Hi, I'd like us to build a driverless sweeper for parks, pavements and car parks. Councils and cleaning contractors can't staff the early shift, and the ride-on machines our dealers sell are too big for footpaths. It would go into the dealer catalogue at about 300 a year. It should clean at least 5,000 m² an hour without going over 6 km/h, for six hours on a charge, at 48 V and 2 kW at most. It has to take leaves, grit, drinks cans and half-litre bottles right up to the kerb, keep the dust down, and hold 50 kg or 100 litres of litter.

It must pass between bollards 1.5 m apart while it sweeps, turn round on a path 3.5 m wide, and stay under 2.1 m long and 1.7 m high. Empty, it may weigh 450 kg, so that a light trailer can carry it. Full, it must climb and park on 10 degrees. Think of 0 to 35 °C, full sun and wet roads. There will be people about: it has to stop before it reaches them, with safety functions to PL d of ISO 13849-1, and anyone nearby must be able to stop it. It empties itself into a floor pit, then backs up to our charging station. The station's power and water block is 215 mm above the ground, 200 mm left of the machine's centre line, and reaches 250 mm in under the tail.

Aim for €18,000 to build. A dealer's mechanic should change the wear parts on site with hand tools, without a hoist. We have what machine builders usually have: machining, sawing, pressing, sheet metal, welding and a paint line. Outside we can get castings, forgings, extrusions, composites, every sort of moulding, springs, rubber and electronics.

---

**What the brief turns into**

- Empty mass is estimated at 360 kg. With 50 kg of litter and about 30 kg of water that is 440 kg; I calculate with 460 kg, or 4,513 N.
- On 10° the slope pulls with 4,513 × sin 10° = 784 N. Rolling drag of 2% adds 89 N, so climbing asks 873 N.
- At 4.7 km/h and a tenth of overlap, 5,000 m²/h asks a path of 1.18 m.

**Design decisions**

1. **Brushes lift the litter, not suction.** A duct for bottles needs about 150 mm of bore. At 40 m/s and 3 kPa that is 0.018 m² × 40 × 3,000 = 2.2 kW of air power, above the whole allowance. Two 520 mm disc brushes therefore feed a 300 × 640 mm cross roller. A small fan and filter handle only dust, and nozzles wet it.

2. **The path is wider than the body.** The discs turn 848 mm apart and sweep 848 + 520 = 1,368 mm. Each reaches 194 mm past the tyre, so it cleans the kerb's foot. An actuator swings it up to 20° further out. Each disc's inner edge lies 164 mm from the centre line and the roller reaches 316 mm, so nothing passes between them.

3. **One steered front wheel, one driven rear axle.** Two car-type front wheels that lock at 35° would put the outer brush on a radius of 2.2 m, or 4.4 m for a turn. A single wheel turns 70°. With a wheelbase of 865 mm the axle's middle then runs on 865 / tan 70° = 315 mm, and the outer brush on 1.54 m. Two separately driven wheels would also turn tightly, but need a second motor, gear and brake; the cost aim favours one transaxle.

4. **Traction and holding.** A 1,500 W motor at 3,000 rpm with 48:1 gears gives 4.7 km/h on 400 mm tyres, and 105 N m at each wheel. The slope asks 873 × 0.2 / 2 = 87 N m. Facing downhill, about 1,600 N rests on the rear axle (estimate). At a friction of 0.4 it holds 640 N, less than the 784 N needed. The front wheel therefore gets a spring-applied drum brake: 80 N m / 0.13 m = 615 N more.

5. **Steering.** Facing downhill the front wheel carries about 2,850 N. Turning its 70 mm tyre on the spot asks roughly 0.8 × 2,850 × 0.07 / 4 = 40 N m. A 400 W servo gives 65 N m through 20:1 and a 20/60-tooth pair. A side force of 0.8 × 2,850 N at the road bends the 30 mm stem, 301 mm up, with 686 N m: 259 MPa. Normalised C45, which yields at 305 MPa, would leave a margin of 1.18, too thin for the part that carries steering and front brake. The stem is therefore quenched and tempered 42CrMo4, which yields at 650 MPa and leaves 2.5 under a single load. Its shoulder there still needs a radius, and notch and fatigue a sum. Two 30206 taper bearings guide it.

6. **The roller throws up a chute into a rear hopper.** An 800 W motor, 5:1 gears and a 22/36 belt turn it at 367 rpm, so its tips run at 5.8 m/s. Along the chute's 54° that is 4.7 m/s upward, enough for a rise of 1.1 m; the inlet's sill is 640 mm up. The chamber's lip is 95 mm high and 107 mm lie between the roller's core and the front wall, so cans and bottles have room.

7. **The hopper tips about the rear of the frame.** A bin pulled out by hand would not empty itself, and a high lift is wasted on a floor pit. Below the sill it holds 597 × 675 × 298 mm = 120 L. Two actuators push it over by 60° with a stroke of 243 mm. Stroke chooses them: about 85 kg at a lever of 245 mm asks 204 N m, and they give 930 N m. The tailgate opens first. A steel pan, steel arms and two latches carry the loads of hopper seal and actuator, so the plastic skin bears neither.

8. **Stopping before contact.** At 1.31 m/s, with 0.2 s of delay and 1,255 N of braking, 460 kg stops in 0.58 m on the level and 1.1 m down 10°. A soft bumper that deep would break the length limit. A safety laser scanner under the nose watches up to 1.8 m instead. A second one, on the dock connector's plate, does the same in reverse, where the safety edge under the tailgate acts only on touch. The sprung bumper, with 22 mm of travel, guards only creep at 0.1 m/s. Once its sensor trips, 18 mm are left; without the scanner's 60 ms the stop takes 16 on the level but 19 down 10°, where creep must be slower. Stop buttons sit on the turret's back, on the tailgate and, 720 mm up, on each front corner, since nobody ahead of the machine can reach the first two.

9. **A steel frame under loose plastic panels.** The side rails are 60 × 30 × 3 mm tube. With all the weight in mid-wheelbase each takes 488 N m; at its 9 mm nut holes (5,600 mm³) that is 87 MPa, well under half of S235's yield at rest; shocks and the welds' fatigue are still to be calculated. HDPE grows 0.14 mm per metre and degree more than steel. The skirt's furthest screw is 685 mm from its clamped one, which makes 3.4 mm over 35 °C. Slots allow 3.5 mm.

**Processes at 300 a year**

- Ten body panels and the water tank: rotomoulded HDPE with 4 mm walls. Steel injection tools for panels this long would load each machine too heavily, and laminating 3,000 panels a year by hand takes too much labour. Panels are drilled in a jig.
- Camera pods and nose bezel: injection-moulded ASA, small enough for modest tools, with 3 mm walls and draft.
- Frame, arms and tunnel: sawn tube and laser-cut, folded S235, welded and painted. The hopper is 304, since wet litter lies in it.
- Turret: folded and spun aluminium.
- Pins and stubs: turned C45. Stem: turned 42CrMo4, quenched and tempered. Flaps: die-cut rubber.

**Bought in**

Transaxle, servo, gearmotors, actuators, brushes, bearings, sensors, filter, fan, pump, controllers, and a 48 V 135 Ah battery.

**Leads that must move**

- The front brake's lead makes one turn round the headstock. Its radius changes from 80 mm to 67 or 99 mm at full lock, so it never pulls.
- Brush arms, roller, hopper and tailgate each have a free loop between fixed points.

**Assembly**

1. Weld and paint the frame; weld the hopper and ream its two pivot bosses in line.
2. Fit transaxle, steering and front wheel.
3. Fit roller, belt, flaps and rear wheels.
4. Hang the brush arms; fit front scanner and bumper.
5. Slide in the battery; fit skirts and nose, then dock connector and rear scanner.
6. Fit electrics, mask and tank, then quarters, roof, turret and doors.
7. Pin in the hopper; hang the tailgate; fit the side brushes last.

**Service**

- The side brushes rise 80 mm and come off with three screws each.
- The roller brush slides out to the right with the machine on its wheels, once the cover, idler arm and chamber door are off.
- The filter comes out through the open tailgate.

**Check against the brief**

- Area: met, 1.368 × 4,710 × 0.9 = 5,800 m²/h. Speed: met, 4.7 km/h.
- Six hours: missed by estimate. The battery's 6.5 kWh lasts six hours at 1 kW. With all the brush weight on the road I expect 1.3 kW and five hours; the lift actuators would have to carry about a third of it. How they can do so and still let the bristle follow hollows has to be worked out and tried; the model doesn't have it.
- 48 V: met. 2 kW: to be met by slowing down on climbs. At full speed up 10°, climbing alone takes 873 N × 1.31 m/s = 1.14 kW at the road, and the slope's 1.03 kW on top of the 1.3 kW for sweeping makes 2.3 kW, to which the losses of motor and gears on the slope still come. The computer must therefore read the battery's current and slow the machine to stay within 2 kW; the sensor or data lead for it isn't in the model yet. If motor and gears pass on 70% (estimate), 0.6 m/s or 2.2 km/h is left on 10°: 1.3 + 0.784 × 0.6 / 0.7 = 1.97 kW. That speed is to be tested.
- Leaves, grit, cans, bottles and dust: to be tested. Kerb reach: met at kerbs lower than the scanner's beam, 151 mm up; a higher one inside its field would stop the machine. A question for the buyer: must it sweep along those too?
- Litter: met, 120 L and 50 kg.
- Bollards: to be tested. The machine fits, at 1,368 mm with the brushes in their normal position. But the scanner's field is as wide as the swung-out brushes, about 1,545 mm, and would stop it. For the gap the computer therefore keeps the brushes in, and the safety controller switches to a field 1,400 mm wide and allows no more than 0.3 m/s. That leaves 50 mm to each bollard for the errors of scanner and steering. Turning: met, 3.1 m.
- Length 1,826 mm and height 1,528 mm: met. Mass: 360 kg estimated, to be weighed.
- Parking on 10°: met at a friction of 0.4. Climbing: met for torque; wet grip is to be tested. Backing uphill, the light rear axle would slip at 0.4, so routes must climb nose first. A stop on the way down frees reverse alone, so there it can't back off; more load on the rear axle or another way out has to be found.
- Heat and sun: the skirts have room lengthwise for 35 °C either side of assembly temperature; how hot full sun makes them, their growth in height, the other panels and the electronics are to be tested. Rain: to be tested.
- Stopping short of people: not yet shown ahead and in reverse, and missed in tight turns and while docking. The front scanner sits 0.29 m behind the bumper's face, the rear one 0.21 m ahead of the tail, so their 1.8 m reach 1.5 and 1.6 m past them. The longest stop takes 1.1 m, plus what the scanners' tolerance and the weight that braking shifts off the rear axle add; that is to be worked out and tested. At full lock the nose moves mostly sideways, out of the straight field, so the fields must follow the steering. The rear scanner adds to the cost; whether litter from the tipped hopper soils its window is to be tested. To dock, its field has to be muted, since the station stands in it; at no more than 0.1 m/s only the safety edge then guards, on touch. A field that leaves out the station alone has to be worked out from the station's outline. PL d: both scanners have it; the whole chain must be assessed. Public stop: met from the rear, and from the front, where the buttons stand 230 mm behind the bumper's face; from the sides the turret's button has to be reached over the roof, or a front one round the corner, which is to be tested.
- Emptying into the pit: the floor tips to 60°; wet litter is to be tested. Station: the connector sits at 215 and 200 mm, about 210 mm in from the tail. Its leads leave forward, through the plate it is screwed to, since on the rear face the block would hit them. The fit with the block, which must end short of the rear scanner 260 mm to the right of the connector's middle, is to be tested.
- Wear parts on site: met for brushes, roller and filter; reaching the belt and the flaps without a hoist is to be tested.
- €18,000: not costed, which must be done before release. Rotomoulding, one transaxle and catalogue drives serve it.
- Still open: the depth cameras and the display are only bonded in, so replacing one is awkward. Screwed brackets must replace the bond.

design.py (build123d, millimetres) builds the pieces and their assembly, and ends with product, the parts list, where each made piece names the folder of its shop programs. Its other words: bodies: what moves as one, the first standing still; joins: how the copies of a body hold; joints: a tree, each at 0 in the pose drawn; stops: copies that meet at the end of a range; loops: pins that close a linkage; couples: gears, screws, belts and cables; followers: pushed along until they touch; rolls: how it runs on the floor; springs: their two ends; cables: drawn only; order: each copy with the way it comes from, and how far; show: about six seconds of the product at work; along: threaded on before the wire is fixed; carries: the load of its use; yearly: how many are made in a year; spec: the ratings, loads, sizes and flows of such a product; drives: what moves each axis; tools: tool points with their payload. Part 1 of 6:

FILE: design.py
"""Autonomous outdoor sweeper: x to its left, y to its rear, z up, origin on the floor under the rear axle."""
import math
from contextlib import contextmanager
from functools import cache

from build123d import *


# ---------------------------------------------------------------- sizes of the body
SKIN = 4  # wall of the rotomoulded double-wall shells
BELT_Z, SEAM, BEVEL = 625, 3, 7  # green meets white; gap between panels; broken edges of the hood
HOOD_Z, JOINT = BELT_Z + 1, 0.5
# The hood is four mouldings, which meet behind the lamps and along the side crease
MASK_SEAM = [(-1250, 990), (-830, 990, 20), (-785, 900)]  # y, z
SEAM_TIP = [(-831, 974), (-797, 962), (-815, 930)]  # blunts the roof where seam and door arch meet
MASK_FLANGE = 56
CREASE = [(60, 1047, 2400), (360, 990, 200), (560, 990)]
HALF, TAIL_Y, TAIL_R = 461, 465, 60
INNER_X, INNER_FRONT, INNER_REAR, LINING = 399, -1005, 403, 42  # inner skins
FACE_ROWS = [(625, -1115, 88), (790, -1102, 108), (960, -1042, 165)]  # z, y of the centre line, corner radius
FACE_BOW = 2200
LEDGE_Z, BROW_Y, BROW_R, BROW_Z = 958, -1022, 800, 1010
FOREHEAD_ROWS = [(BROW_Z, BROW_Y, 118), (1085, -935, 122), (1165, -797, 50)]  # z, y, set-back at x = 420
ROOF_ROWS = [(-1100, 1040), (-778, 1163), (-450, 1226), (-200, 1233), (145, 1200), (480, 1142)]  # y, z
SHOULDER_ROWS = [(-1100, 890), (-796, 1071), (-541, 1137), (-223, 1147), (150, 1120), (456, 1065)]
ROOF_X, SHOULDER_X, SHOULDER_DROP, SHOULDER_CROWN, ROOF_Z = 265, 440, 95, 7, 1226
CREST_Y, CREST_END, CREST_X, CREST_H = -800, -440, 115, 11  # raised panel ahead of the turret
PLINTH_X, PLINTH_Y, PLINTH_Z = 50, -1016, 1040  # seat of the front pod's screws
SPOILER_Y, SPOILER_X, SPOILER_Z = (315, 425), 250, 1194
CHEEK_ROWS, CHEEK_DEPTH = [(625, 182), (760, 186), (850, 215), (910, 252)], 11  # z, x of the inner edge
FRONT_STOP, STOP_RECESS, STOP_WAY = (325, -1070, 720), 10, 40  # seat of the left front stop button, its recess, and the hole behind it for the nut
CHEVRON_Y, CHEVRON_W, CHEVRON_DEPTH = (-87, 118), 88, 6  # tips of the two chevrons
CHEVRON_Z, CHEVRON_SWEEP = (BELT_Z, 802, 1040), (122, 0, 155)
LAMP_X, LAMP_Z, LAMP_DEPTH = (112, 432), (958, 1005), 11
EYE_Z, EYE_R, EYE_FOOT = (668, 905), 103, 78
DOOR_Y, DOOR_TOP, DOOR_T, HINGE_GAP = (-952, -197), 1047, 30, 6  # the gap leaves doors and skirts room to grow in the sun
DOOR_ARC = [(-942, 920, 240), (-565, DOOR_TOP, 1100)]  # corners of the arch: y, z, radius
PANEL_Y, PANEL_Z, PANEL_DEPTH = (-792, -266), (688, 836, 868), 7
GATE_X, GATE_Z, GATE_R = 380, (322, 1070), 85
GATE_NOTCH = (312, 1032)  # x, z: the hinges pass the tailgate's upper corners
TAIL_WINDOW, TAIL_SONAR, EDGE_FIX_X = (200, (850, 990)), (355, 520), (-280, 0, 280)
PAN_X, PAN_Z, PAN_T, PAN_FLANGE = 335, (322, 800), 2, 30  # the steel pan inside the tailgate
NOTCH_Y, NOTCH_H = -119, 24
MAST_Y, MAST_HOLE = -296, 130
BAND_ROWS = [(470, -1208, 460), (540, -1194, 466), (603, -1172, 470)]  # z, y of the centre line, half width
CHIN_ROWS = [(225, -1207, 452), (330, -1211, 468), (398, -1207, 476)]
NOSE_BOW, NOSE_CORNER, NOSE_SEAM_Y, CHIN_BEVEL = 1100, 150, -968, 10
SCOOP_AT, SCOOP_ANGLE, SCOOP_DEPTH, SCOOP_H = (441, -1071, 545), 34, 7, 42  # a wedge out of each corner of the upper band
SLOT_Z, SLOT_Y, SLOT_X, SLOT_END = (412, 470), -1135, 415, -670
NOSE_POCKET = [(-375, -940), (-305, INNER_FRONT, 30), (305, INNER_FRONT, 30), (375, -940)]
ARCH_Z, ARCH_X, ARCH_Y, SILL_Z = 386, 295, -752, 125
REBATE = (430, -742, 332)  # x, y, z: room behind the arch's edge for a brush arm that gives way
BAY_X, BAY_Y, BAY_Z = 215, -1128, ARCH_Z - 12  # room for the brush motors
PLATE_X, PLATE_Z, PLATE_DEPTH = 116, (272, 368), 6
WHEEL_R, WHEEL_X, WHEEL_W, WHEEL_ARCH = 200, 490, 102, 218  # a 4.00-8 tyre is 102 wide
HATCH_Y, HATCH_Z = (-706, -278), 275  # the right skirt's opening for the roller
SIDES = (1, -1)
FAR = 2500  # beyond every piece


# ---------------------------------------------------------------- helpers
def through(rows, column=1):
    """The smooth curve through a table's rows, as a function of its first column."""
    return lambda t: sum(a[column] * math.prod((t - b[0]) / (a[0] - b[0]) for b in rows if b is not a) for a in rows)


def steps(a, b, n):
    return [a + (b - a) * k / (n - 1) for k in range(n)]


def ease(t, a, b):
    """0 before a, 1 past b, and a smooth blend between."""
    t = min(max((t - a) / (b - a), 0), 1)
    return t * t * (3 - 2 * t)


def secant(curve, t):
    return math.hypot(1, curve(t + 0.5) - curve(t - 0.5))


def relief(height, us, vs, floor, plane=Plane.XY, inset=0):
    """The solid under a sculpted surface, lofted through sections at us; inset sinks the surface along its normal."""
    def sunk(u, v):
        slope = height(u + 0.5, v) - height(u - 0.5, v), height(u, v + 0.5) - height(u, v - 0.5)
        return Vector(u, v, height(u, v) - inset * math.hypot(1, *slope))
    sections = []
    for u in us:
        top = [sunk(u, v) for v in vs]
        corners = [top[-1], Vector(u, vs[-1], floor), Vector(u, vs[0], floor), top[0]]
        sections.append(Wire([Edge.make_spline(top, parameters=list(range(len(vs)))), *map(Edge.make_line, corners, corners[1:])]))
    return Solid.make_loft(sections).moved(plane.location)


def outline(points, grow=0):
    """A flat face from corners (u, v) or (u, v, radius), grown all round."""
    if sum(a[0] * b[1] - a[1] * b[0] for a, b in zip(points, [*points[1:], points[0]])) < 0:
        points = points[::-1]
    corners, ends, edges = [Vector(p[0], p[1]) for p in points], [], []
    for k, p in enumerate(points):
        a, b = (corners[k] - corners[k - 1]).normalized(), (corners[(k + 1) % len(points)] - corners[k]).normalized()
        turn, out = math.atan2(a.cross(b).Z, a.dot(b)), Vector(a.Y + b.Y, -a.X - b.X).normalized()
        at = corners[k] + out * (grow / math.cos(turn / 2))
        radius = max(p[2] + grow * math.copysign(1, turn), 0) if len(p) > 2 and p[2] else 0
        run = radius * math.tan(abs(turn) / 2)
        ends.append((at - a * run, at - out * math.copysign(radius / math.cos(turn / 2) - radius, turn), at + b * run))
    for k, (start, middle, end) in enumerate(ends):
        if (start - ends[k - 1][2]).length > 1e-5:
            edges.append(Edge.make_line(ends[k - 1][2], start))
        if (start - end).length > 1e-5:
            edges.append(Edge.make_three_point_arc(start, middle, end))
    return Face(Wire(edges))


def oblong(us, vs, radius=0):
    return [(us[0], vs[0], radius), (us[1], vs[0], radius), (us[1], vs[1], radius), (us[0], vs[1], radius)]


def prism(face, plane, a, b):
    """A flat face carried from a to b along the plane's normal."""
    return Solid.extrude(face.moved(plane.offset(a).location), plane.z_dir * (b - a))


def beyond(at, normal, shift):
    """What lies past a slanted plane."""
    return prism(outline(oblong((-900, 900), (-900, 900))), Plane(at, z_dir=normal), shift, 300)


def block(xs, ys, zs):
    (x0, x1), (y0, y1), (z0, z1) = sorted(xs), sorted(ys), sorted(zs)
    return Solid.make_box(x1 - x0, y1 - y0, z1 - z0, Plane((x0, y0, z0)))


def rod(d, at, along, length):
    return Solid.make_cylinder(d / 2, length, Plane(at, z_dir=along))


def both(shape):
    return [shape, shape.mirror(Plane.YZ)]


def plan(z, nose, half, bow, corner, tail, tail_r):
    """A level section: bowed front, straight sides and tail, round corners."""
    reach = math.sqrt((bow - corner) ** 2 - (half - corner) ** 2)
    hub, centre = Vector(0, nose + bow, z), Vector(half - corner, nose + bow - reach, z)
    out = (centre - hub).normalized()
    back, right = Vector(half - tail_r, tail - tail_r, z), Vector(1, 0, 0)
    a, b, c, d = centre + out * corner, centre + right * corner, back + right * tail_r, back + Vector(0, tail_r, 0)
    ab, cd = centre + (out + right).normalized() * corner, back + Vector(1, 1, 0).normalized() * tail_r
    m = lambda p: Vector(-p.X, p.Y, p.Z)
    arc, line = Edge.make_three_point_arc, Edge.make_line
    return Wire([arc(m(a), (0, nose, z), a), arc(a, ab, b), line(b, c), arc(c, cd, d), line(d, m(d)), arc(m(d), m(cd), m(c)), line(m(c), m(b)), arc(m(b), m(ab), m(a))])


def dish(points, plane, depth, w, proud=3):
    """A recess with 45 degree walls, sunk into the plane; w grows it by a wall."""
    flare = w * math.tan(math.radians(22.5))
    ends = [outline(points, flare - depth).moved(plane.offset(-depth - w).location), outline(points, flare + w + proud).moved(plane.offset(proud).location)]
    return Solid.make_loft([f.outer_wire() for f in ends], ruled=True)


def passage(face, plane, a, b, w):
    """An opening through a double wall that lies from a to b along the plane's normal, bevelled at both mouths."""
    k = w * math.tan(math.radians(22.5))
    rows = [(a - 2, BEVEL + 2 + w + k), (a + BEVEL + k, w), (b - BEVEL - k, w), (b + 2, BEVEL + 2 + w + k)]
    return Solid.make_loft([face(grow).moved(plane.offset(at).location).outer_wire() for at, grow in rows], ruled=True)


FRONT = Plane.XZ  # u = x, v = z, normal forward
SIDE = Plane.YZ  # u = y, v = z, normal to the left


# ---------------------------------------------------------------- the skin; w sinks every face by that much
def face_plan(z, w, recess=0):
    nose, corner = through(FACE_ROWS), through(FACE_ROWS, 2)
    return plan(z, nose(z) + recess + w * secant(nose, z), HALF + recess / 3 - w, FACE_BOW - w, corner(z) + recess - w, TAIL_Y - w, TAIL_R - w)


def face_body(w, foot, top, recess=0):
    """The upright walls."""
    return Solid.make_loft([face_plan(z, w, recess) for z in steps(foot, top, 4)])


def crown(w):
    """Roof, shoulders and forehead."""
    roof, shoulder = through(ROOF_ROWS), through(SHOULDER_ROWS)
    nose, back = through(FOREHEAD_ROWS), through(FOREHEAD_ROWS, 2)
    def slope(x, y):
        t = (SHOULDER_X - x) / (SHOULDER_X - ROOF_X)
        return shoulder(y) + (roof(y) - shoulder(y)) * t + 4 * SHOULDER_CROWN * t * (1 - t)
    over = lambda height, us, vs, plane=Plane.XY: relief(height, us, vs, 1700, plane, w)
    shoulders = both(over(slope, steps(200, 530, 4), steps(-1150, 530, 12)))
    return [over(lambda x, y: roof(y), (-520, 520), steps(-1140, 520, 12)), *shoulders,
            over(lambda x, z: -nose(z) - back(z) * (x / 420) ** 2, steps(-540, 540, 5), steps(930, 1190, 6), FRONT)]


@cache
def hood_form(w):
    """The hood's outer shape, without recesses and openings."""
    roof, shoulder = through(ROOF_ROWS), through(SHOULDER_ROWS)
    with BuildPart() as part:
        add(face_body(w, HOOD_Z + w, LEDGE_Z + 5))
        add(Solid.extrude(Face(face_plan(LEDGE_Z + 5, w)), (0, 0, ROOF_Z - w - LEDGE_Z - 5)))
        lean = relief(lambda y, z: SHOULDER_X + (HALF - SHOULDER_X) * (shoulder(y) - z) / SHOULDER_DROP, steps(-1160, 540, 12), (700, 1300), 700, SIDE, w)
        z0, z1 = LAMP_Z  # the brow stands back on a sloping ledge, over a groove for the lamps
        brow = brow_ring([(-250, z0 - 95), (LAMP_DEPTH, z0 + 2, 3), (LAMP_DEPTH, z1 - 3 - LAMP_DEPTH, 3), (0, z1 - 3), (0, 1300), (-250, 1300)], (-560, 560), w)
        for cutter in (brow, *crown(w), *both(lean)):
            add(cutter, mode=Mode.SUBTRACT)
        ends = [(TAIL_Y - 35, -20 + w * 1.5), (TAIL_Y + 5, 20 + w * 1.5)]  # the bevel round the tail
        tail = [Wire.make_polygon([(s * x, y, z) for s in SIDES for x, z in [(ROOF_X - d / 4, roof(y) - d), (SHOULDER_X + 60, shoulder(y) - 27 - 1.1 * d), (SHOULDER_X + 60, 1400)][::-s]]) for y, d in ends]
        add(Solid.make_loft(tail, ruled=True), mode=Mode.SUBTRACT)
        # raised panel, which sinks into the roof ahead of the turret
        flank = w * math.tan(math.radians(10))
        crest = Solid.make_loft([Wire.make_polygon([(-x - 90 + flank, y, z - 30), (x + 90 - flank, y, z - 30), (x - flank, y, z), (-x + flank, y, z)])
                                 for y in steps(CREST_Y - 40, CREST_END + 40, 6)
                                 for x, z in [(CREST_X + (y - CREST_Y) / 14, roof(y) + CREST_H * (1 - ((y - CREST_Y + 40) / (CREST_END - CREST_Y + 40)) ** 4) - w * secant(roof, y))]])
        ramp = outline([(CREST_Y - 60, roof(CREST_Y) - 52), (CREST_Y + 200, roof(CREST_Y) + 150), (0, 1400), (0, 900)], -w)
        add(crest & prism(ramp, SIDE, -400, 400))
    return part.part


def cheek(w):
    """The recess beside the nose bezel: its floor flares out at the top, its inner wall slopes."""
    nose, edge, top = through(FACE_ROWS), through(CHEEK_ROWS), CHEEK_ROWS[-1][0]
    wedge = []
    for z in steps(BELT_Z - 20, top + 15, 6):
        x = edge(z) - w * 1.5
        y = nose(z) + edge(z) ** 2 / (2 * FACE_BOW)
        wedge.append(Wire.make_polygon([(x - 30, y - 30, z), (x + 30, y + 30, z), (x + 30, y + 190, z), (520, y + 190, z), (520, y - 30, z)]))
    low = top - CHEEK_DEPTH - 3
    floor = face_body(w, BELT_Z - 25, low, CHEEK_DEPTH)
    flare = Solid.make_loft([face_plan(low, w, CHEEK_DEPTH), Pos(0, -16, 40) * face_plan(low, w, CHEEK_DEPTH)], ruled=True)
    return Solid.make_loft(wedge).cut(floor).cut(flare)


def chevron(y, w):
    (z0, z1, z2), (low, _, high) = CHEVRON_Z, CHEVRON_SWEEP
    flare, deep = w * math.tan(math.radians(22.5)), CHEVRON_DEPTH + w
    def face(grow, x):
        rows = [(z0 - 30, low * (z1 - z0 + 30) / (z1 - z0), 1.21), (z1, 0, 1.2), (z2 + 70, high * (z2 + 70 - z1) / (z2 - z1), 1.19)]
        return Wire.make_polygon([(x, y + dy - grow * k, z) for z, dy, k in rows] + [(x, y + dy + CHEVRON_W + grow * k, z) for z, dy, k in rows[::-1]])
    return Solid.make_loft([face(flare - CHEVRON_DEPTH, HALF - deep), face(flare + w + 3, HALF + 3)], ruled=True)


def brow_ring(section, xs, grow=0):
    """A section (depth behind the brow, z) swept round the brow between two x."""
    hub = Axis((0, BROW_Y + BROW_R, 0), (0, 0, 1))
    a, b = (math.degrees(math.asin(x / BROW_R)) for x in xs)
    return Solid.revolve(outline(section, grow).moved(Plane((0, BROW_Y, 0), (0, 1, 0), (1, 0, 0)).location), b - a, hub).rotate(hub, a)


def eye_face(grow=0):
    z0, z1 = EYE_Z
    return outline([(-EYE_FOOT, z0, 28), (EYE_FOOT, z0, 28), (EYE_R + 2, z0 + 110, 200), (EYE_R - 8, z1, 85), (8 - EYE_R, z1, 85), (-EYE_R - 2, z0 + 110, 200)], grow)


def door_face(grow=0, rear=DOOR_Y[1], foot=BELT_Z - 60):
    return outline([(DOOR_Y[0], foot), *DOOR_ARC, (rear, DOOR_TOP, 14), (rear, foot)], grow)


def gate_face(grow=0, foot=BELT_Z - 60):
    return outline([(-GATE_X, foot, 20), (GATE_X, foot, 20), (GATE_X, GATE_Z[1], GATE_R), (-GATE_X, GATE_Z[1], GATE_R)], grow)


def hood_pocket(w):
    """The room under the hood, bounded by its inner skin"""
    floor = [(s * x, y, r) for s in SIDES for x, y, r in [(INNER_X - 37, INNER_FRONT, 15), (INNER_X, INNER_FRONT + 37, 10), (INNER_X, INNER_REAR, 6)][::s]]
    room = prism(outline(floor, w), Plane.XY, HOOD_Z - 60, 1300)
    back, z = INNER_FRONT - BROW_Y - 1.31 * w, EYE_Z[1] + 18
    brow = brow_ring([(back - 170, z - 200), (back + 255, z + 300), (back - 170, z + 300)], (-790, 790))
    tail = prism(outline([(INNER_REAR + 40, GATE_Z[1] - 30), (INNER_REAR + 40, 1300), (INNER_REAR - 160, 1300), (INNER_REAR - 160, GATE_Z[1] + 220)], -w), SIDE, -500, 500)
    shoulder = through(SHOULDER_ROWS)  # coves along the side walls and in the corners
    cove = relief(lambda x, y: shoulder(y) - 34 + 1.6 * (INNER_X - x), (360, 420), steps(-1050, 450, 12), 1700, Plane.XY, -w)
    corner = relief(lambda x, y: GATE_Z[1] + 25 - 0.55 * (x - 290) + INNER_REAR - y, (250, 450), (300, 375, 450), 1700, Plane.XY, -w)
    front = beyond((INNER_X - 7, -909, 913), (2, -1, 1), w)
    for cutter in (*crown(LINING - w)[:3], brow, tail, *both(cove), *both(corner), *both(front)):
        room -= cutter
    return room


@cache
def hood_body(w):
    with BuildPart() as part:
        add(hood_form(w))
        add(hood_pocket(w), mode=Mode.SUBTRACT)
    return part.part


def side_face(grow=0):
    """What door and quarter panel take out of the hood's side."""
    return outline([(DOOR_Y[0], BELT_Z - 60), *DOOR_ARC, *CREASE, (CREASE[-1][0], BELT_Z - 60)], grow)


def mask_face(grow=0):
    return outline([(MASK_SEAM[0][0], 500), *MASK_SEAM, (MASK_SEAM[-1][0], 500)], grow)


@cache
def mask_body(w):
    with BuildPart() as part:
        add(hood_body(w) & prism(mask_face(-JOINT - w), SIDE, -500, 500))
        add([*both(prism(side_face(w), SIDE, 380, 500)), passage(eye_face, FRONT, -INNER_FRONT, 1200, w)], mode=Mode.SUBTRACT)
        add(both(cheek(w)), mode=Mode.SUBTRACT)
        x, y, z = FRONT_STOP  # a flat seat for each front stop button
        seat = oblong((x - 32, x + 32), (z - 32, z + 32), 28)
        add(both(dish(seat, FRONT.offset(STOP_RECESS - y), STOP_RECESS, w, 12)), mode=Mode.SUBTRACT)
        # the eye's upper edge is bevelled under the bezel
        lean, k = Pos(0, through(FACE_ROWS)(EYE_Z[1]), EYE_Z[1]) * Rot(72.5, 0, 0) * Pos(0, -EYE_Z[1]), BEVEL + w * math.tan(math.radians(22.5))
        add(Solid.make_loft([eye_face(k + w + at).moved(lean * Pos(0, 0, at)).outer_wire() for at in (-14 - w, 8)], ruled=True), mode=Mode.SUBTRACT)
        add(brow_ring(oblong((MASK_FLANGE - w, 400), (940, 1100)), (-790, 790)) & block((-INNER_X - w, INNER_X + w), (-FAR, FAR), (0, FAR)), mode=Mode.SUBTRACT)
    return part.part


@cache
def roof_body(w):
    (y0, y1), z = SPOILER_Y, SPOILER_Z
    with BuildPart() as part:
        add(hood_body(w) & block((-500, 500), (-FAR, FAR), (920, FAR)))
        spoiler = prism(outline([(y0 - 80, z - 40), (y0, z, 15), (y1 - 25, z - 6, 15), (y1 + 18, z - 62), (y1 - 40, z - 62)], -w), SIDE, -400, 400)
        add(spoiler & prism(outline([(-SPOILER_X - 75, z - 80), (SPOILER_X + 75, z - 80), (SPOILER_X - 50, z + 20), (50 - SPOILER_X, z + 20)], -w), FRONT, -600, 0))
        plinth = prism(outline([(PLINTH_Y, BROW_Z - 7), (PLINTH_Y, PLINTH_Z, 10), (PLINTH_Y + 70, PLINTH_Z + 22), (PLINTH_Y + 70, BROW_Z - 7)], -w), SIDE, -110, 110)
        add(plinth - both(beyond((PLINTH_X, PLINTH_Y, PLINTH_Z), (1, -1, 1), -w)))
        add([prism(mask_face(JOINT + w), SIDE, -500, 500), passage(gate_face, FRONT, -TAIL_Y, -INNER_REAR, w),
             passage(lambda g: Face(Wire.make_circle(MAST_HOLE / 2 + g)).moved(Pos(0, MAST_Y)), Plane.XY, ROOF_Z - LINING + 7, ROOF_Z, w)], mode=Mode.SUBTRACT)
        add(both(passage(side_face, SIDE, INNER_X, HALF, w) & block((0, 500), (-FAR, INNER_REAR - 8 + w), (0, FAR))), mode=Mode.SUBTRACT)
        add(prism(side_face(w), SIDE, -500, 500) & block((-600, 600), (INNER_REAR - 20, FAR), (0, FAR)), mode=Mode.SUBTRACT)
        add(prism(outline(SEAM_TIP, w), SIDE, -500, 500), mode=Mode.SUBTRACT)
        seam = [mask_face(JOINT + w * math.sqrt(2) + run).moved(SIDE.offset(HALF - 13 + run).location).outer_wire() for run in (-4, 16)]
        add(both(Solid.make_loft(seam, ruled=True)), mode=Mode.SUBTRACT)
        # the bevel round the foot of the rear corners
        foot = [(INNER_X, 300), (HALF + 6, 300), (HALF - 7, TAIL_Y, TAIL_R), (GATE_X, TAIL_Y), (GATE_X, INNER_REAR), (INNER_X, INNER_REAR)]
        low, k = CREASE[-1][1] + w, BEVEL + w * math.tan(math.radians(22.5))
        keep = Solid.make_loft([outline(foot, rise - k).moved(Pos(0, 0, low + rise)).outer_wire() for rise in (-1, k + 8)], ruled=True)
        add(both(block((300, 500), (340, 500), (low - 1, low + k + 7)) - keep), mode=Mode.SUBTRACT)
    return part.part


@cache
def quarter_body(w):
    y, r = DOOR_Y[1], TAIL_R
    with BuildPart() as part:
        add(prism(outline([(INNER_X, y), (HALF, y, 6), (HALF, TAIL_Y, r), (GATE_X, TAIL_Y), (GATE_X, INNER_REAR), (INNER_X, INNER_REAR, 6)], -w), Plane.XY, HOOD_Z + w, 1100))
        add(prism(side_face(-2 * JOINT - w), SIDE, 300, 500), mode=Mode.INTERSECT)
        add([chevron(tip, w) for tip in CHEVRON_Y], mode=Mode.SUBTRACT)
        add(dish(oblong((y - 30, NOTCH_Y), (BELT_Z - 30, BELT_Z + NOTCH_H), 20), SIDE.offset(HALF), 14, w), mode=Mode.SUBTRACT)
    return part.part


@cache
def door_body(w):
    (y0, y1), (z0, z1, z2) = PANEL_Y, PANEL_Z
    with BuildPart() as part:
        add(prism(door_face(-HINGE_GAP - w, foot=BELT_Z + SEAM - HINGE_GAP), SIDE, HALF - DOOR_T + w, HALF - w))
        add(dish([(y0, z0, 20), (y1, z0, 20), (y1, z1, 20), ((y0 + y1) / 2, z2, 1700), (y0, z1, 20)], SIDE.offset(HALF), PANEL_DEPTH, w), mode=Mode.SUBTRACT)
    return part.part


@cache
def gate_body(w):
    with BuildPart() as part:
        add(prism(gate_face(-HINGE_GAP - w, GATE_Z[0] - HINGE_GAP), FRONT, -TAIL_Y + w, -TAIL_Y + DOOR_T - w))
        for z0, z1 in ((390, 570), (620, 790)):  # stiffening panels
            add(dish(oblong((-280, 280), (z0, z1), 30), Plane((0, TAIL_Y, 0), (-1, 0, 0), (0, 1, 0)), PANEL_DEPTH, w), mode=Mode.SUBTRACT)
        x, zs = TAIL_WINDOW
        add(passage(lambda grow: outline(oblong((-x, x), zs, 20), grow), FRONT, -TAIL_Y, DOOR_T - TAIL_Y, w), mode=Mode.SUBTRACT)
        add(both(prism(outline(oblong((GATE_NOTCH[0], 500), (GATE_NOTCH[1], 1200), 4), w), FRONT, -500, -400)), mode=Mode.SUBTRACT)
    return part.part


def nose_loft(rows, w):
    """Sections (z, y of the centre line, half width), sunk by w."""
    nose, half = through(rows), through(rows, 2)
    zs = steps(rows[0][0] - 25, rows[-1][0] + 25, 2 if len(rows) == 2 else 5)
    return Solid.make_loft([plan(z, nose(z) + w * secant(nose, z), half(z) - w * secant(half, z), NOSE_BOW - w, NOSE_CORNER - w, -700, 20) for z in zs])


@cache
def nose_body(w):
    (z0, z1), (band_z, band_y, band_x), (chin_z, chin_y, chin_x) = SLOT_Z, BAND_ROWS[-1], CHIN_ROWS[-1]
    ring = lambda z, y, x, corner=NOSE_CORNER: plan(z, y, x, NOSE_BOW, corner, -700, 20)
    k = w * math.tan(math.radians(22.5))
    with BuildPart() as part:
        # upper band, with its chamfered top
        top = Solid.make_loft([ring(band_z + dz, band_y + 1.2 * dz + w * 1.56, band_x - 0.5 * dz - w * 1.12, NOSE_CORNER - w) for dz in (-140, 40)])
        add(nose_loft(BAND_ROWS, w) & top & block((-600, 600), (-FAR, 0), (z1 + w, BELT_Z - w)))
        bevel = Solid.make_loft([ring(z0 - CHIN_BEVEL + dz, chin_y + d, chin_x - d, NOSE_CORNER - d) for dz in (-190, 30) for d in [dz + w * math.sqrt(2)]], ruled=True)
        add(nose_loft(CHIN_ROWS, w) & bevel & block((-600, 600), (-FAR, 0), (CHIN_ROWS[0][0] + w, z0 - w)))
        scoop = outline([(-SCOOP_DEPTH, -3), (2 * SCOOP_DEPTH, 3 * SCOOP_DEPTH - 3), (2 * SCOOP_DEPTH, -2 * SCOOP_H), (SCOOP_DEPTH, -2 * SCOOP_H)], w)
        add(both(prism(scoop, FRONT, -100, 100).moved(Pos(SCOOP_AT) * Rot(0, 0, -SCOOP_ANGLE))), mode=Mode.SUBTRACT)
        # back of the scanner slot
        waist = [(z0 - w - 2, -10 + k), (z0 + 8 - k, w), (z1 - 8 + k, w), (z1 + w + 2, -10 + k)]
        add(Solid.make_loft([ring(z, SLOT_Y + d, SLOT_X - d, 110 - d) for z, d in waist], ruled=True))
        add(block((-600, 600), (NOSE_SEAM_Y - w, 0), (0, 900)), mode=Mode.SUBTRACT)
        add(prism(outline(NOSE_POCKET, w), Plane.XY, 0, 900), mode=Mode.SUBTRACT)
        arch = prism(outline([(ARCH_X - 12, 150), (ARCH_X + 12, 325, 100), (420, ARCH_Z - 12, 200), (600, ARCH_Z + 10), (600, 150)], w), FRONT, 800, 1400)
        bay = block((BAY_X - w, 700), (BAY_Y - w, -800), (100, BAY_Z + w))
        add(both(arch), mode=Mode.SUBTRACT)
        add(both(bay.fillet(25 + w, bay.edges())), mode=Mode.SUBTRACT)
        plate = oblong((-PLATE_X, PLATE_X), PLATE_Z, 12)
        add(dish(plate, FRONT.offset(1208), PLATE_DEPTH, w, 10), mode=Mode.SUBTRACT)
    return part.part


def flank(y, z):
    """x of the side skirt: a ridge under the belt line, a hollow, flares round both arches and along the sill."""
    ridge = ease(z, 465, 600) * 25 - ease(z, 585, 660) * 40
    wheel = ease(math.hypot(y, z - WHEEL_R), 345, 255)
    arch = ease(y, -590, -690) * ease(z, 465, 385)
    sill = ease(z, 300, 205)
    flare = 1 - (1 - wheel) * (1 - arch) * (1 - sill)
    return 460 + ridge + (WHEEL_X - 460) * flare - 45 * ease(y, 370, 560)


def rebate(w):
    x, y, z = REBATE
    room = block((300, x + w), (y - 150, y + w), (0, z + w))
    return room.fillet(12 + w, room.edges())


@cache
def skirt_body(w):
    with BuildPart() as part:
        add(relief(flank, steps(NOSE_SEAM_Y + HINGE_GAP + w, 500, 46), steps(110, 640, 24), 350, SIDE, w))
        edge = [(NOSE_SEAM_Y - 20, BELT_Z), (NOSE_SEAM_Y - 20, ARCH_Z + 5), (ARCH_Y - 22, ARCH_Z - 12, 125), (ARCH_Y, SILL_Z, 10), (0, SILL_Z), (0, 210), (285, 210, 15), (TAIL_Y - 20, 385, 40), (TAIL_Y, BELT_Z, 15)]
        add(prism(outline(edge, -w), SIDE, INNER_X + w, 600), mode=Mode.INTERSECT)
        # the scanner slot runs out in a wedge
        notch = outline([(SLOT_X + 3, SLOT_Z[1], 10), (560, SLOT_Z[1]), (560, SLOT_Z[0] - 45), (SLOT_X + 3, SLOT_Z[0] + 22, 15)], w)
        add(Solid.extrude(notch.moved(FRONT.offset(-NOSE_SEAM_Y + 10).location), Vector(460 - SLOT_X, SLOT_END - NOSE_SEAM_Y, 0) * 2.2), mode=Mode.SUBTRACT)
        add(rod(2 * (WHEEL_ARCH + w), (300, 0, WHEEL_R), (1, 0, 0), 300), mode=Mode.SUBTRACT)
        add(rebate(w), mode=Mode.SUBTRACT)
    return part.part


@cache
def hatch_skirt_body(w):
    """The roller comes out through it"""
    return skirt_body(w) - prism(outline(oblong(HATCH_Y, (0, HATCH_Z), 12), w), SIDE, 300, 600)


@cache
def hollow(body):
    """A rotomoulding: the body less the same body one wall smaller."""
    return body(0) - body(SKIN)


# ---------------------------------------------------------------- sizes of what stands on the skin
TURRET_Y, TURRET_X, TURRET_Z, TURRET_LEAN, TURRET_T = (-394, -204), (227, 158), 1403, 9, 2
PEDESTAL_D, PEDESTAL_Z, LIDAR_D, LIDAR_H, LIDAR_PCD = 170, 1447, 103, 81, 76
POD_SCREW_X, POD_SCREW_Z, POD_FACE_Y = 50, 1025, -1034
SIDE_POD_Y, SIDE_POD_LIP, SIDE_POD_HEEL = (-388, -252), (493, 1092), (466, 1056)
CAMERA = (90, 22, 16)  # depth camera
SONAR_D, SONAR_L, PUSH_FIT = 20, 30, 0.04  # a ribbed plug stands that much over its hole, each side
GROMMET_D, GROMMET_L, SQUEEZE = 24, 10, 0.25  # hole and length of the rubber sleeve round a sensor or fitting; what each of its faces is squeezed
NOSE_SONAR, SKIRT_SONARS, MARKER_AT = (215, -1187, 262), [(-932, 508), (-212, 503), (362, 436)], (432, 497)
DOME_AT, LOCK_AT, SCANNER_AT = (452, -475, 1098), (-703, 929), (424, -1058)
HINGE_Z, HINGE_L, HINGE_OUT = (720, 945), 90, 6
BUMPER_D, BUMPER_Y, BUMPER_Z, BUMPER_X, BUMPER_R, BUMPER_BEND, BUMPER_END = 30, -1314, 190, 290, 200, 38, 75
BUMPER_WALL = 2
BRUSH_R, BRUSH_DISC_R, BRUSH_H = 260, 125, 140
RIM_R, HUB_X, HUB_PCD = 102, 436, 100

# ---------------------------------------------------------------- sizes of the frame
RAIL, RAIL_X, RAIL_Y, RAIL_Z = (30, 60, 3), 358, (-745, 390), 300  # section; centre line
RAIL_IN, RAIL_OUT, RAIL_LOW, RAIL_TOP = RAIL_X - RAIL[0] / 2, RAIL_X + RAIL[0] / 2, RAIL_Z - RAIL[1] / 2, RAIL_Z + RAIL[1] / 2
CROSS_Y, NOSE_RAIL_X, BULKHEAD_Y = (-730, -95, 230), 200, INNER_FRONT + 4
POST = (25, 25, 2)
POST_X, POST_IN, POST_WALL = RAIL_OUT + POST[0] / 2, RAIL_OUT, RAIL_OUT + POST[0] - POST[2]
BELT_TOP, BELT_Y, TOP_LOW, TOP_Y = 615, (-963, 385), 1058, (-545, 162.5)
BELT_MID, TOP_MID = BELT_TOP - POST[1] / 2, TOP_LOW + POST[1] / 2
STUB_POST_Y, LOW_POST_Y, HIGH_POST_Y, REAR_POST_Y, REAR_POST_TOP = -730, (-550, -260, 300), (-150, 150), 360, 1042
LOW_FIX_Z, BELT_FIX_Y, QUARTER_FIX_Z, ROOF_FIX_Y = 355, (-900, -215, 230), (680, 900), (-520, -230, 100)
NOSE_FIX, MASK_FIX, BEZEL_FIX = [(250, 550), (180, 372)], [(250, 670), (190, 840)], (76, 790)  # x, z on the bulkhead
STAY_X, DOOR_STOP_Y, STOP_NOSE = 220, -915, 25
SHELF_Y, SHELF_Z, SHELF_FIX_Y = (-935, -535), BELT_TOP + 4, (-860, -570)
LUG, HEAVY_LUG, EYE, PIN, PLAY = 6, 10, 20, 12, 0.5  # lug plates, actuator eye, pin, side play
BUMPER_BOLT_Y, BUMPER_ARM_X = (-922, -842), NOSE_RAIL_X - RAIL[0] / 2
BUMPER_TRAVEL, BUMPER_ROLLER, BUMPER_MID = 22, 18, BUMPER_ARM_X - LUG / 2 - 0.5  # each arm slides back on two rollers
TRIP = 4  # the way after which a window comes before a safety sensor
BUMPER_SPRING, BUMPER_SEAT, BUMPER_SENSOR_Y = (1.8, 16, 19, 97, 70), (-750, 250), -862  # wire, outside, coils, free, fitted; y, z of its seat
NUT_HOLE, WELL_HOLE, HEAD_HOLE = 9, 8, 14  # for an M6 rivet nut, an M4 well nut, and to pass an M6 head
# HDPE grows 0.14 a metre and degree more than steel: each long panel is clamped at one place, and slides on shoulder screws elsewhere
GROWTH, SLIDE_SLOT, SHOULDER = 3.5, 9, (8, 2.5)  # way to either side; width of the slot; diameter and length of the shoulder
CLINCH = {4: (5.4, 7.9, 2), 5: (6.4, 8.7, 2), 6: (8.7, 11, 4)}  # self-clinching nuts by thread: hole, body, height
M4_NUT, M5_NUT, M6_NUT = (sizes[0] for sizes in CLINCH.values())
SEAT = 0.006  # a bearing's seat is that much tight, each side: k5 and N7

# ---------------------------------------------------------------- sizes of the mechanisms
STEER_Y, FRONT_R, FORK_IN, FORK_T, CROWN_Z, DECK_Z = -865, 130, 42, 6, 272, RAIL_TOP + 8
STEM_Z, TAPER, TAPER_Z, GEAR_Z, BRIDGE_Z = CROWN_Z + FORK_T, (30, 62, 17.25), (301, 365.75), 392, 436
MODULE, PINION_TEETH, GEAR_TEETH, GEAR_W, STEER_RANGE = 2, 20, 60, 20, 70
GEAR_HUB, BACKLASH = 12, 0.15
OVERRUN, STOP_FLANK, STOP_REACH = 5, 10, (74, 92)  # degrees from full lock to the steering stop, and from its middle to its flanks; from the stem to its tip and to the crown's horns
BRAKE_FIX, DRUM_R, ENCODER_Z = [(s * 18, 55) for s in SIDES], 84, BRIDGE_Z + 2  # the brake's screws, from the axle; the encoder's hub
PINION_X, BRIDGE_X, STEM_PCD, HEAD_PCD = MODULE * (PINION_TEETH + GEAR_TEETH) / 2, (-80, 125), 58, 100
SWING_AT, SWING_ANGLE, SWING_RANGE, SWING_LEVER, SWING_ANCHOR = (365, -778), 12.3, (-10, 20), 90, (255, -975)
BRUSH_REACH, LINK, LINK_Y, LINK_Z, LINK_DROP, LINK_T = 276, 180, -38, (225, 285), 40, 4
WEAR, ROLLER_WEAR = 8, 6  # degrees by which the brushes' links and the roller's arms go down past new bristle
RAKE, RAKE_RISE = 5, 17  # the upper link's second hole in the deck, so much higher, tips the brush forward by so many degrees
RAM_SLOT, HOOK_DROP, HOOK_GROOVE = 24, 13, 3.15  # the slot in a small actuator's eye, by which a brush floats or gives way; the swing spring's axis, under its pins' collars; their groove for its hook
SWING_SPRING = (3, 25, 28, 122)  # wire, outside, coils, free length
ROCKER_AT, ROCKER_Z, ROCKER_GIVE = (165, BULKHEAD_Y + RAIL[0] / 2), RAIL_TOP + PLAY, 10  # the swing actuator's heel stands on a rocker, which gives by so many degrees
RETURN_X, RETURN_Y, SWING_SENSOR_Y = 228, (-935, -758), -978  # the rocker's spring, between the tongues that its hooks hold; its sensor
TONGUE, TONGUE_HOLE, STUD_SPIGOT = 24, (6, 7), 10  # a tongue's width; its hole, and how far that lies from the tip; the stud's end in the rocker
RETURN_SPRING = (4.5, 25, 25, 153, RETURN_Y[1] - RETURN_Y[0])
LINK_ANGLE = math.degrees(math.asin(LINK_DROP / LINK))
DECK_PIN_Y, DECK_LOW, BRACKET_X, DECK_X, LEVER_Z = LINK_Y - math.sqrt(LINK ** 2 - LINK_DROP ** 2), 160, 34, 44, 306
NOZZLE_Y, NOZZLE_DIP, NOZZLE_UP = -BRUSH_REACH - 101, 40, 38  # root of its tab, degrees below level, and its place up the tab
ROLLER_Y, ROLLER_R, ROLLER_X, ROLLER_PIVOT, ROLLER_MOTOR, ROLLER_LIFT = -500, 150, 320, (-170, 180), (-277, 160), 10.4  # the belt case ends ahead of the tyre
ARM_X, ARM_T, PULLEY_X, PULLEY_W, HOUSING_PCD, MOTOR_PCD = 346, 8, 364.5, 28, 72, 70
PULLEY_D = (22 * 8 / math.pi, 36 * 8 / math.pi)
STUB_IN, DRIVE_PIN_X, DRIVE_PIN, BELT_SLOT = 48, 295, (8, 70), 4  # how far a stub reaches into the spindle, and where it is pinned; the motor's way, to either side, that tensions the belt
LIFT_LEVER, LIFT_ANCHOR, LIFT_X = (-80, 80), (-56, 245), -250
TUNNEL_T, TUNNEL_LOW, TUNNEL_Y, MOUTH_Y, MOUTH_Z = 2.5, 70, (-665, -335), -262, (607, 785)
LIP_Y, LIP_LOW = -700, 95  # the front wall's lip lets a bottle pass, and keeps its flap out of the bristles
TUNNEL_X, FLAP_FIX, COVER_X, COVER_Y, COVER_FIX_Y = RAIL_IN - TUNNEL_T, (-300, -100, 100, 300), 395, (-695, -222), (-670, -330)
ROLLER_WAY, ROLLER_DOOR_Y, DOOR_POST = ((-657, -343), 262), (-700, -318), 50  # the opening in the tunnel's right side, y and top; its door; the pillars between door and cover
ROLLER_DOOR_FIX, CRANK_FIX = [(-680, 115), (-680, 245), (-327, 108), (-327, 250)], [(-298, 184), (-298, 150)]
INLET_Z, MOUTH_X = (640, 762), 270
FILTER_Y, FILTER_X, FILTER_FIX, FILTER_RIM, FAN_Z = (123, 347), 250, (276, 80), 8, 865  # the filter hangs in the hopper's lid
FILTER_MID, BAFFLE_Y, LEVEL_AT = sum(FILTER_Y) / 2, -70, (150, 50)
FOAM_T, SEAL_GAP = 12, 8.5  # the seals are drawn free, and squeezed by 30%
PAN_Y = TAIL_Y - DOOR_T - 1 - PAN_T
STRIKER, LATCH_PIVOT, LATCH_FIX_Y, LATCH_H, LATCH_OPEN = (418, 372), (390, 372), (352, 376), 60, 50
HOPPER_X, HOPPER_Y, HOPPER_Z, HOPPER_T = 300, (MOUTH_Y + SEAL_GAP, PAN_Y - SEAL_GAP), (340, 780), 1.5  # 120 L under the inlet's sill, 150 under the filter
HOPPER_PIVOT, HOPPER_STUD, HOPPER_ANCHOR, HOPPER_TIP, STUD_BOSS = (330, RAIL_Z), (200, 515), (-228, 365), 60, 19  # the anchor leaves the actuator spare stroke at both ends
RAM_X = HOPPER_X + LUG + STUD_BOSS + PLAY + EYE / 2
GATE_AXIS, GATE_PIN, GATE_ANCHOR, GATE_OPEN = (TAIL_Y + 16, 1067), (345, 935), (HIGH_POST_Y[0], 801), 95  # pin to anchor: 513 shut and 787 open, of the actuator's 500 to 800
GATE_RAM_X = -(POST_IN - STUD_BOSS - PLAY - EYE / 2)
GATE_SLOT, GATE_ARM_X, HINGE_T, HINGE_PLAY, KNUCKLE = 70, PAN_X - PAN_T - LUG, 8, 2, 14  # the slot in the actuator's eye; the gate's arms; the hinge brackets; the radius of their eyes
HINGE_X, NECK_Z, HINGE_STAY_Z, GATE_TUBE_Z = GATE_ARM_X - HINGE_PLAY - HINGE_T, (1036, 1057), 1024, 1015
GATE_ARM_FIX, GATE_WAY, GATE_TUBE_FIX = [(416, z) for z in (640, 705, 770)], (400, 895), 250  # the pan's screws; the cables' hole; x of the skin's screws
GATE_SPRING, GATE_SPRING_AT, GATE_GRIP = (4, 35, 92, 425), ((HIGH_POST_Y[0], 940), (411, 945)), (412, 860)  # wire, outside, coils, free length; y, z of its studs; of the loom's grip
GATE_LOOP_Z = 650  # the loom's loop hangs down so far between frame and tailgate
BATTERY, BATTERY_Y, TRAY_Z = (730, 216, 202), -687, 385  # 31.9 L for 6.5 kWh
BOX_X, BOX_Y, BOX_TOP, BOX_T, BOX_FLANGE = (190, 305), (-870, -545), 935, 3, 26
TANK_X, TANK_Y, TANK_TOP, STRAP_X = (-347, -27), (-885, -575), 965, (-102, -272)
BOARD, BOARD_AT, BOARD_FIX = (160, 100, 1.6), (-655, 850), [(u, v) for u in (-75, 0, 75) for v in (-45, 45)]
BRUSH_GRIP, LIFT_GRIP, ROLLER_GRIP, DOCK_GRIP_X = (-760, 362), (235, 430), (-300, 405), 330
BOX_FAN, BOX_FAN_AT, BOX_VENT_AT = (120, 105, 114), (-660, 715), (-780, 840)  # frame, screws' pitch, opening; y, z of inlet and outlet in the lid
GUARD, GUARD_TOP, GUARD_PLANE = (80, 80, 95), 218, 151  # the safety scanner under the nose; z of its top and of its beam
BRAKE_COIL, BRAKE_GRIP = (80, RAIL_TOP - 10, 292), (STEER_Y - 32, 245)  # radius, upper and lower z of the brake lead's turn round the headstock; its grip on the fork
RELEASE_AT = (-110, 1330)
PUMP_AT, DOCK_AT, STOP_AT = (-110, 500), (200, 215), ((110, 1330), (-140, 940))

X, Y, Z = Vector(1, 0, 0), Vector(0, 1, 0), Vector(0, 0, 1)
PLAN = Plane.XY
CUT = Mode.SUBTRACT


# ---------------------------------------------------------------- features
def pad(points, plane, a, b, mode=Mode.ADD):
    """Extrude an outline from a to b along the plane's normal."""
    extrude(outline(points).moved(plane.offset(a).location), b - a, plane.z_dir, mode=mode)


def brick(xs, ys, zs, radius=0, mode=Mode.ADD):
    pad(oblong(sorted(xs), sorted(ys), radius), PLAN, *sorted(zs), mode)


def boss(d, at, along, length):
    add(rod(d, at, along, length))


def holes(d, spots, along, depth):
    add([rod(d, at, along, depth) for at in spots], mode=CUT)


def spin(profile, mode=Mode.ADD):
    """Revolve an outline of (radius, z) about z."""
    revolve(outline(profile).moved(FRONT.location), Axis.Z, mode=mode)


def sleeve(bore, d, z0, z1, edge=0):
    """A ring or disc with broken outer edges."""
    rim = [(d / 2 - edge, z0), (d / 2, z0 + edge), (d / 2, z1 - edge), (d / 2 - edge, z1)] if edge else [(d / 2, z0), (d / 2, z1)]
    spin([(bore / 2, z0), *rim, (bore / 2, z1)])


def fold(path, t, plane, a, b, radius=None):
    """A bent strip from a to b; the metal lies to the left of the path."""
    radius, right, left = radius or t, [], []
    for k, p in enumerate(path):
        ways = [(Vector(*q) - Vector(*o)).normalized() for o, q in zip(path[max(k - 1, 0):k + 1], path[max(k, 1):k + 2])]
        u, v = ways[0], ways[-1]
        turn = u.cross(v).Z
        shift = Vector(-u.Y - v.Y, u.X + v.X) * (t / (1 + u.dot(v)))
        right.append((*p, (radius + t * (turn > 0)) * (abs(turn) > 1e-6)))
        left.append((p[0] + shift.X, p[1] + shift.Y, (radius + t * (turn < 0)) * (abs(turn) > 1e-6)))
    pad(right + left[::-1], plane, a, b)


def lobes(*circles):
    """Corners of the outline that wraps circles (u, v, radius), given counter-clockwise."""
    normals = [math.atan2(b[1] - a[1], b[0] - a[0]) - math.acos((a[2] - b[2]) / math.dist(a[:2], b[:2])) for a, b in zip(circles, [*circles[1:], circles[0]])]
    points = []
    for k, (u, v, r) in enumerate(circles):
        turn = (normals[k] - normals[k - 1]) % math.tau
        points += [(u + r / math.cos(turn / 4) * math.cos(a), v + r / math.cos(turn / 4) * math.sin(a), r) for a in (normals[k - 1] + turn / 4, normals[k] - turn / 4)]
    return points


def ring(pcd, count, start=45, centre=(0, 0)):
    return [(centre[0] + pcd / 2 * math.cos(a), centre[1] + pcd / 2 * math.sin(a)) for k in range(count) for a in [math.radians(start + 360 * k / count)]]


def slots(d, spots, half, t):
    """Slots along y through a plate that lies from x = 0 to t."""
    for y, z in spots:
        pad(oblong((y - half - d / 2, y + half + d / 2), (z - d / 2, z + d / 2), d / 2), SIDE, 0, t, CUT)


def corners(u, v, centre=(0, 0)):
    return [(centre[0] + a * u, centre[1] + b * v) for a in SIDES for b in SIDES]


def at_z(z, spots):
    return [(x, y, z) for x, y in spots]


def at_x(x, spots):
    return [(x, y, z) for y, z in spots]


def at_y(y, spots):
    return [(x, y, z) for x, z in spots]


def pairs(spots):
    return [(s * p[0], *p[1:]) for p in spots for s in SIDES]


def flip(v):
    return Vector(-Vector(v).X, Vector(v).Y, Vector(v).Z)


def side(s, v):
    return Vector(v) if s > 0 else flip(v)


def mirrored(piece):
    with BuildPart() as part:
        add(piece.mirror(Plane.YZ))
    return part.part


def slide_slot(at, along, through, depth):
    """The slot for a sliding screw."""
    r = SLIDE_SLOT / 2
    pad(oblong((-GROWTH - r, GROWTH + r), (-r, r), r), Plane(at, x_dir=along, z_dir=through), 0, depth, CUT)


def tube(section, length, across=(), upright=(), d=6.6, sliding=(), along=Y):
    """Box tube along y from 0, with holes across it and upright ones for rivet nuts. A panel's screw clamps the +x wall alone, or slides in it; its head passes the other."""
    w, h, wall = section
    with BuildPart() as part:
        pad(oblong((-w / 2, w / 2), (-h / 2, h / 2), 1.5 * wall), FRONT, -length, 0)
        pad(oblong((wall - w / 2, w / 2 - wall), (wall - h / 2, h / 2 - wall), wall / 2), FRONT, -length, 0, CUT)
        if across:
            holes(d, [(-w / 2, y, 0) for y in across], X, w)
        for y in sliding:
            slide_slot((0, y, 0), along, X, w)
        if across or sliding:
            holes(max(d, HEAD_HOLE), [(-w / 2, y, 0) for y in (*across, *sliding)], X, w / 2)
        if upright:
            holes(NUT_HOLE, [(0, y, h / 2) for y in upright], -Z, h)
    return part.part


def drilled(shell, hole_list):
    with BuildPart() as part:
        add(shell)
        add([rod(d, at, along, depth) for d, at, along, depth in hole_list], mode=CUT)
    return part.part


# ---------------------------------------------------------------- shells; a hole is (diameter, mouth, direction, depth)
def nut_holes(spots, along):
    return [(NUT_HOLE, Vector(at) - along, along, 12) for at in spots]


LEAF_X, LEAF_V, LEAF_Z = HALF - 42, 33, 28  # screws of a hinge: on the jamb, on the door, either side of its middle
SKIRT_FIX = [(y, LOW_FIX_Z) for y in (STUB_POST_Y, *LOW_POST_Y[1:])] + [(y, BELT_MID) for y in BELT_FIX_Y]
QUARTER_FIX = [(y, z) for y in (*HIGH_POST_Y, REAR_POST_Y) for z in QUARTER_FIX_Z]
ROOF_FIX = [(y, TOP_MID) for y in ROOF_FIX_Y]
LAMP_ANGLES, LAMP_SCREW_Z = (12, 28), 974
POD_FACE = Vector(SIDE_POD_LIP[1] - SIDE_POD_HEEL[1], 0, SIDE_POD_HEEL[0] - SIDE_POD_LIP[0]).normalized()

POD_MID = Vector((SIDE_POD_LIP[0] + SIDE_POD_HEEL[0]) / 2, sum(SIDE_POD_Y) / 2, (SIDE_POD_LIP[1] + SIDE_POD_HEEL[1]) / 2)
POD_SCREWS = [Vector(HALF + 2, POD_MID.Y + s * 56, 1080) for s in SIDES]
FRONT_POD_SCREWS = [Vector(s * POD_SCREW_X, PLINTH_Y - 4, POD_SCREW_Z) for s in SIDES]
POD_WINDOW, POD_LOOK = Vector(0, -1057, 972), Vector(0, -12, -5).normalized()
SKIN_FIX = pairs([(GATE_TUBE_FIX, GATE_TUBE_Z)])
PAN_FIX = pairs([(PAN_X - 18, z) for z in (430, 600, 770)])
TAIL_FIX = pairs([(TAIL_WINDOW[0] + 24, z + k * 15) for z, k in zip(TAIL_WINDOW[1], SIDES)])
LOCK_D, STOP_D = 22, 22.25
SCANNER_SEAT, SCANNER_FIX = POST_WALL, [(SCANNER_AT[1] + s * 9, SLOT_Z[1] - 14) for s in SIDES]  # x of the bracket's face; y, z of its screws
MARKER_OUT = Vector(1, 0.3, -0.2).normalized()
MARKER = Vector(flank(*MARKER_AT), *MARKER_AT) + MARKER_OUT * 1.2


def on_brow(angle, depth, z):
    a = math.radians(angle)
    return Vector((BROW_R - depth) * math.sin(a), BROW_Y + BROW_R - (BROW_R - depth) * math.cos(a), z), Vector(-math.sin(a), math.cos(a), 0)


def twice(hole_list):
    return hole_list + [(d, flip(at), flip(along), depth) for d, at, along, depth in hole_list]


NOSE_HOLES = twice(nut_holes(at_y(INNER_FRONT, NOSE_FIX), -Y) + [
    (GROMMET_D, Vector(NOSE_SONAR) - Y * 10, Y, 20), (20, (190, INNER_FRONT + 1, 520), -Y, 14), (GROMMET_D, (*SCANNER_AT, ARCH_Z - 20), Z, SLOT_Z[1] - ARCH_Z + 32),
    (20, (SCANNER_SEAT - LUG / 2, NOSE_SEAM_Y + 1, SCANNER_FIX[0][1]), -Y, 96)])
SKIRT_HOLES = nut_holes(at_x(INNER_X, SKIRT_FIX), X) + [(GROMMET_D, (INNER_X - 1, y, z), X, 105) for y, z in SKIRT_SONARS] + [(GROMMET_D, MARKER, -MARKER_OUT, 70)]
MASK_HOLES = twice(nut_holes(at_y(INNER_FRONT, MASK_FIX), -Y) + [(WELL_HOLE, *on_brow(a, LAMP_DEPTH - 1, LAMP_SCREW_Z), 12) for a in LAMP_ANGLES]
                   + [(8, *on_brow(20, LAMP_DEPTH - 1, LAMP_SCREW_Z), 70), (STOP_D, Vector(FRONT_STOP) - Y, Y, SKIN + 4),
                      (STOP_WAY, (FRONT_STOP[0], INNER_FRONT + 1, FRONT_STOP[2]), -Y, 12)]) + [(10, (0, BROW_Y, LAMP_SCREW_Z), Y, 90)]
ROOF_HOLES = twice(nut_holes(at_x(INNER_X, ROOF_FIX), X)
                   + [(WELL_HOLE, at, -X, 22) for at in POD_SCREWS] + nut_holes([(POD_SCREW_X, PLINTH_Y, POD_SCREW_Z)], Y)
                   + [(GROMMET_D, Vector(DOME_AT) + X * 10, -X, 90), (10, (HALF + 5, POD_MID.Y, 1092), -X, 80)])
QUARTER_HOLES = nut_holes(at_x(INNER_X, QUARTER_FIX), X) + nut_holes([(LEAF_X, DOOR_Y[1], z + s * LEAF_Z) for z in HINGE_Z for s in SIDES], Y)
DOOR_HOLES = nut_holes([(HALF - DOOR_T, DOOR_Y[1] - HINGE_GAP / 2 - LEAF_V, z + s * LEAF_Z) for z in HINGE_Z for s in SIDES], X) + [(LOCK_D, (HALF + 1, *LOCK_AT), -X, 42)]
GATE_HOLES = (nut_holes(at_y(TAIL_Y - DOOR_T, SKIN_FIX + PAN_FIX), Y)
              + nut_holes(at_y(TAIL_Y, TAIL_FIX), -Y) + nut_holes([(x, TAIL_Y - DOOR_T / 2, GATE_Z[0]) for x in EDGE_FIX_X], Z)
              + [(GROMMET_D, at, -Y, 42) for at in at_y(TAIL_Y + 1, pairs([TAIL_SONAR]))])


def make_nose():
    return drilled(hollow(nose_body), NOSE_HOLES)


@cache
def make_left_skirt():
    return drilled(hollow(skirt_body), SKIRT_HOLES)


def make_right_skirt():
    return mirrored(drilled(hollow(hatch_skirt_body), SKIRT_HOLES))


def make_mask():
    return drilled(hollow(mask_body), MASK_HOLES)


def make_roof():
    return drilled(hollow(roof_body), ROOF_HOLES)


@cache
def make_left_quarter():
    return drilled(hollow(quarter_body), QUARTER_HOLES)


def make_right_quarter():
    return mirrored(make_left_quarter())


@cache
def make_left_door():
    return drilled(hollow(door_body), DOOR_HOLES)


def make_right_door():
    return mirrored(make_left_door())


def make_tailgate():
    return drilled(hollow(gate_body), GATE_HOLES)


# ---------------------------------------------------------------- pods, bezel, lamps, turret
POD_T, WINDOW = 3, (80, 16)  # wall of the mouldings; a camera's window
POD_R = POD_T / 2  # radius of their inside corners
FRONT_POD = [(-915, 1092), (-1020, 1056, 12), (POD_FACE_Y - 8, 1003, 6), (-1063.25, 987, 4), (-1050.75, 957, 4), (-1000, 950), (-915, 940)]
POD_HEEL = (-938, 375)  # y and radius of its rear edge
SIDE_POD = [(415, 1146), (448, 1139, 12), (*SIDE_POD_LIP, 4), (*SIDE_POD_HEEL, 4), (415, 1050)]


def cone(d, at, along, length, draft=1):
    """It narrows from d along its way; a negative draft widens it."""
    return Solid.make_cone(d / 2, d / 2 - length * math.tan(math.radians(draft)), length, Plane(at, z_dir=along))


def creases(shape, hollow):
    """The edges along which two faces meet in a sharp corner, the hollow ones or the proud ones."""
    normals, solid = {}, shape.solid()
    for face in shape.faces():
        for edge in face.edges():
            normals.setdefault(edge, []).append(face.normal_at(edge @ 0.5))
    return [edge for edge, n in normals.items() if n[0].get_angle(n[-1]) > 30 and solid.is_inside(edge @ 0.5 + (n[0] - n[-1]) * 0.05) == hollow]


def pod_profile(points, w):
    """A pod's side view, sunk by w; its corners stay rounder than the fillets that run along them."""
    return outline([(u, v, *(max(r, w + POD_R + 0.5) for r in radius)) for u, v, *radius in points], -w)


def front_pod_form(w):
    edge = [(74, -1070), (100, -1015, 20), (104, -890)]
    return prism(pod_profile(FRONT_POD, w), SIDE, -120, 120) & prism(outline(edge + [(-p[0], *p[1:]) for p in edge[::-1]], -w), PLAN, 900, 1200)


def side_pod_form(w):
    y0, y1 = SIDE_POD_Y
    return prism(pod_profile(SIDE_POD, w), FRONT, -y1 - 30, -y0 + 30) & prism(outline([(410, y0 - 22), (500, y0 + 4), (500, y1 - 4), (410, y1 + 22)], -w), PLAN, 1000, 1200)


def pod_core(form, seats, out, w):
    """A pod's form and the wells of its screws, sunk by w."""
    return form(w) - [cone(11.5 + 2 * w, at - out * w, out, 60, -1) for at in seats]


def pod_room(form, seats, out, sleeved):
    """The room inside a pod, rounded along its walls and round the roots of its wells."""
    walls = form(POD_T).solid()
    wells = (pod_core(form, seats, out, POD_T) - [cone(11, at, -out, 40) for at in seats if sleeved]).solid()
    roots = [edge for edge in creases(wells, hollow=False) if edge.is_closed and min(edge.distance_to(at) for at in seats) < 15]
    return walls.fillet(POD_R, creases(walls, hollow=False)) & wells.fillet(POD_R / 2, roots)


def pod(form, window, seats, out, screw, sleeved):
    """A shell that is moulded along out and stands on the hood, with a window and sunk screw seats."""
    u, v = WINDOW
    with BuildPart() as part:
        add(pod_core(form, seats, out, 0) - pod_room(form, seats, out, sleeved) - hood_form(0))
        add(prism(outline(oblong((-u / 2, u / 2), (-v / 2, v / 2), 6)), Plane(window, x_dir=Z.cross(out), z_dir=out), -10, 10), mode=CUT)
        add([cone(screw, at + out, -out, 40, -0.5) for at in seats], mode=CUT)
    return part.part


def pod_heel():
    """The front pod ends 1 thick where it runs out on the roof"""
    y, radius = POD_HEEL
    return rod(2 * radius, (0, y + radius, 1060), Z, 60)


def make_front_pod():
    with BuildPart() as part:
        add(pod(front_pod_form, POD_WINDOW, FRONT_POD_SCREWS, -Y, 6.6, sleeved=False))
        add(pod_heel(), mode=CUT)
    return part.part


@cache
def make_left_pod():
    return pod(side_pod_form, POD_MID, POD_SCREWS, X, 4.5, sleeved=True)


def make_right_pod():
    return mirrored(make_left_pod())


BEZEL_BACK, BEZEL_H = INNER_FRONT + 1, 7
BEZEL_DRAIN = (10, (0, -1050, EYE_Z[0]), Z, 12)
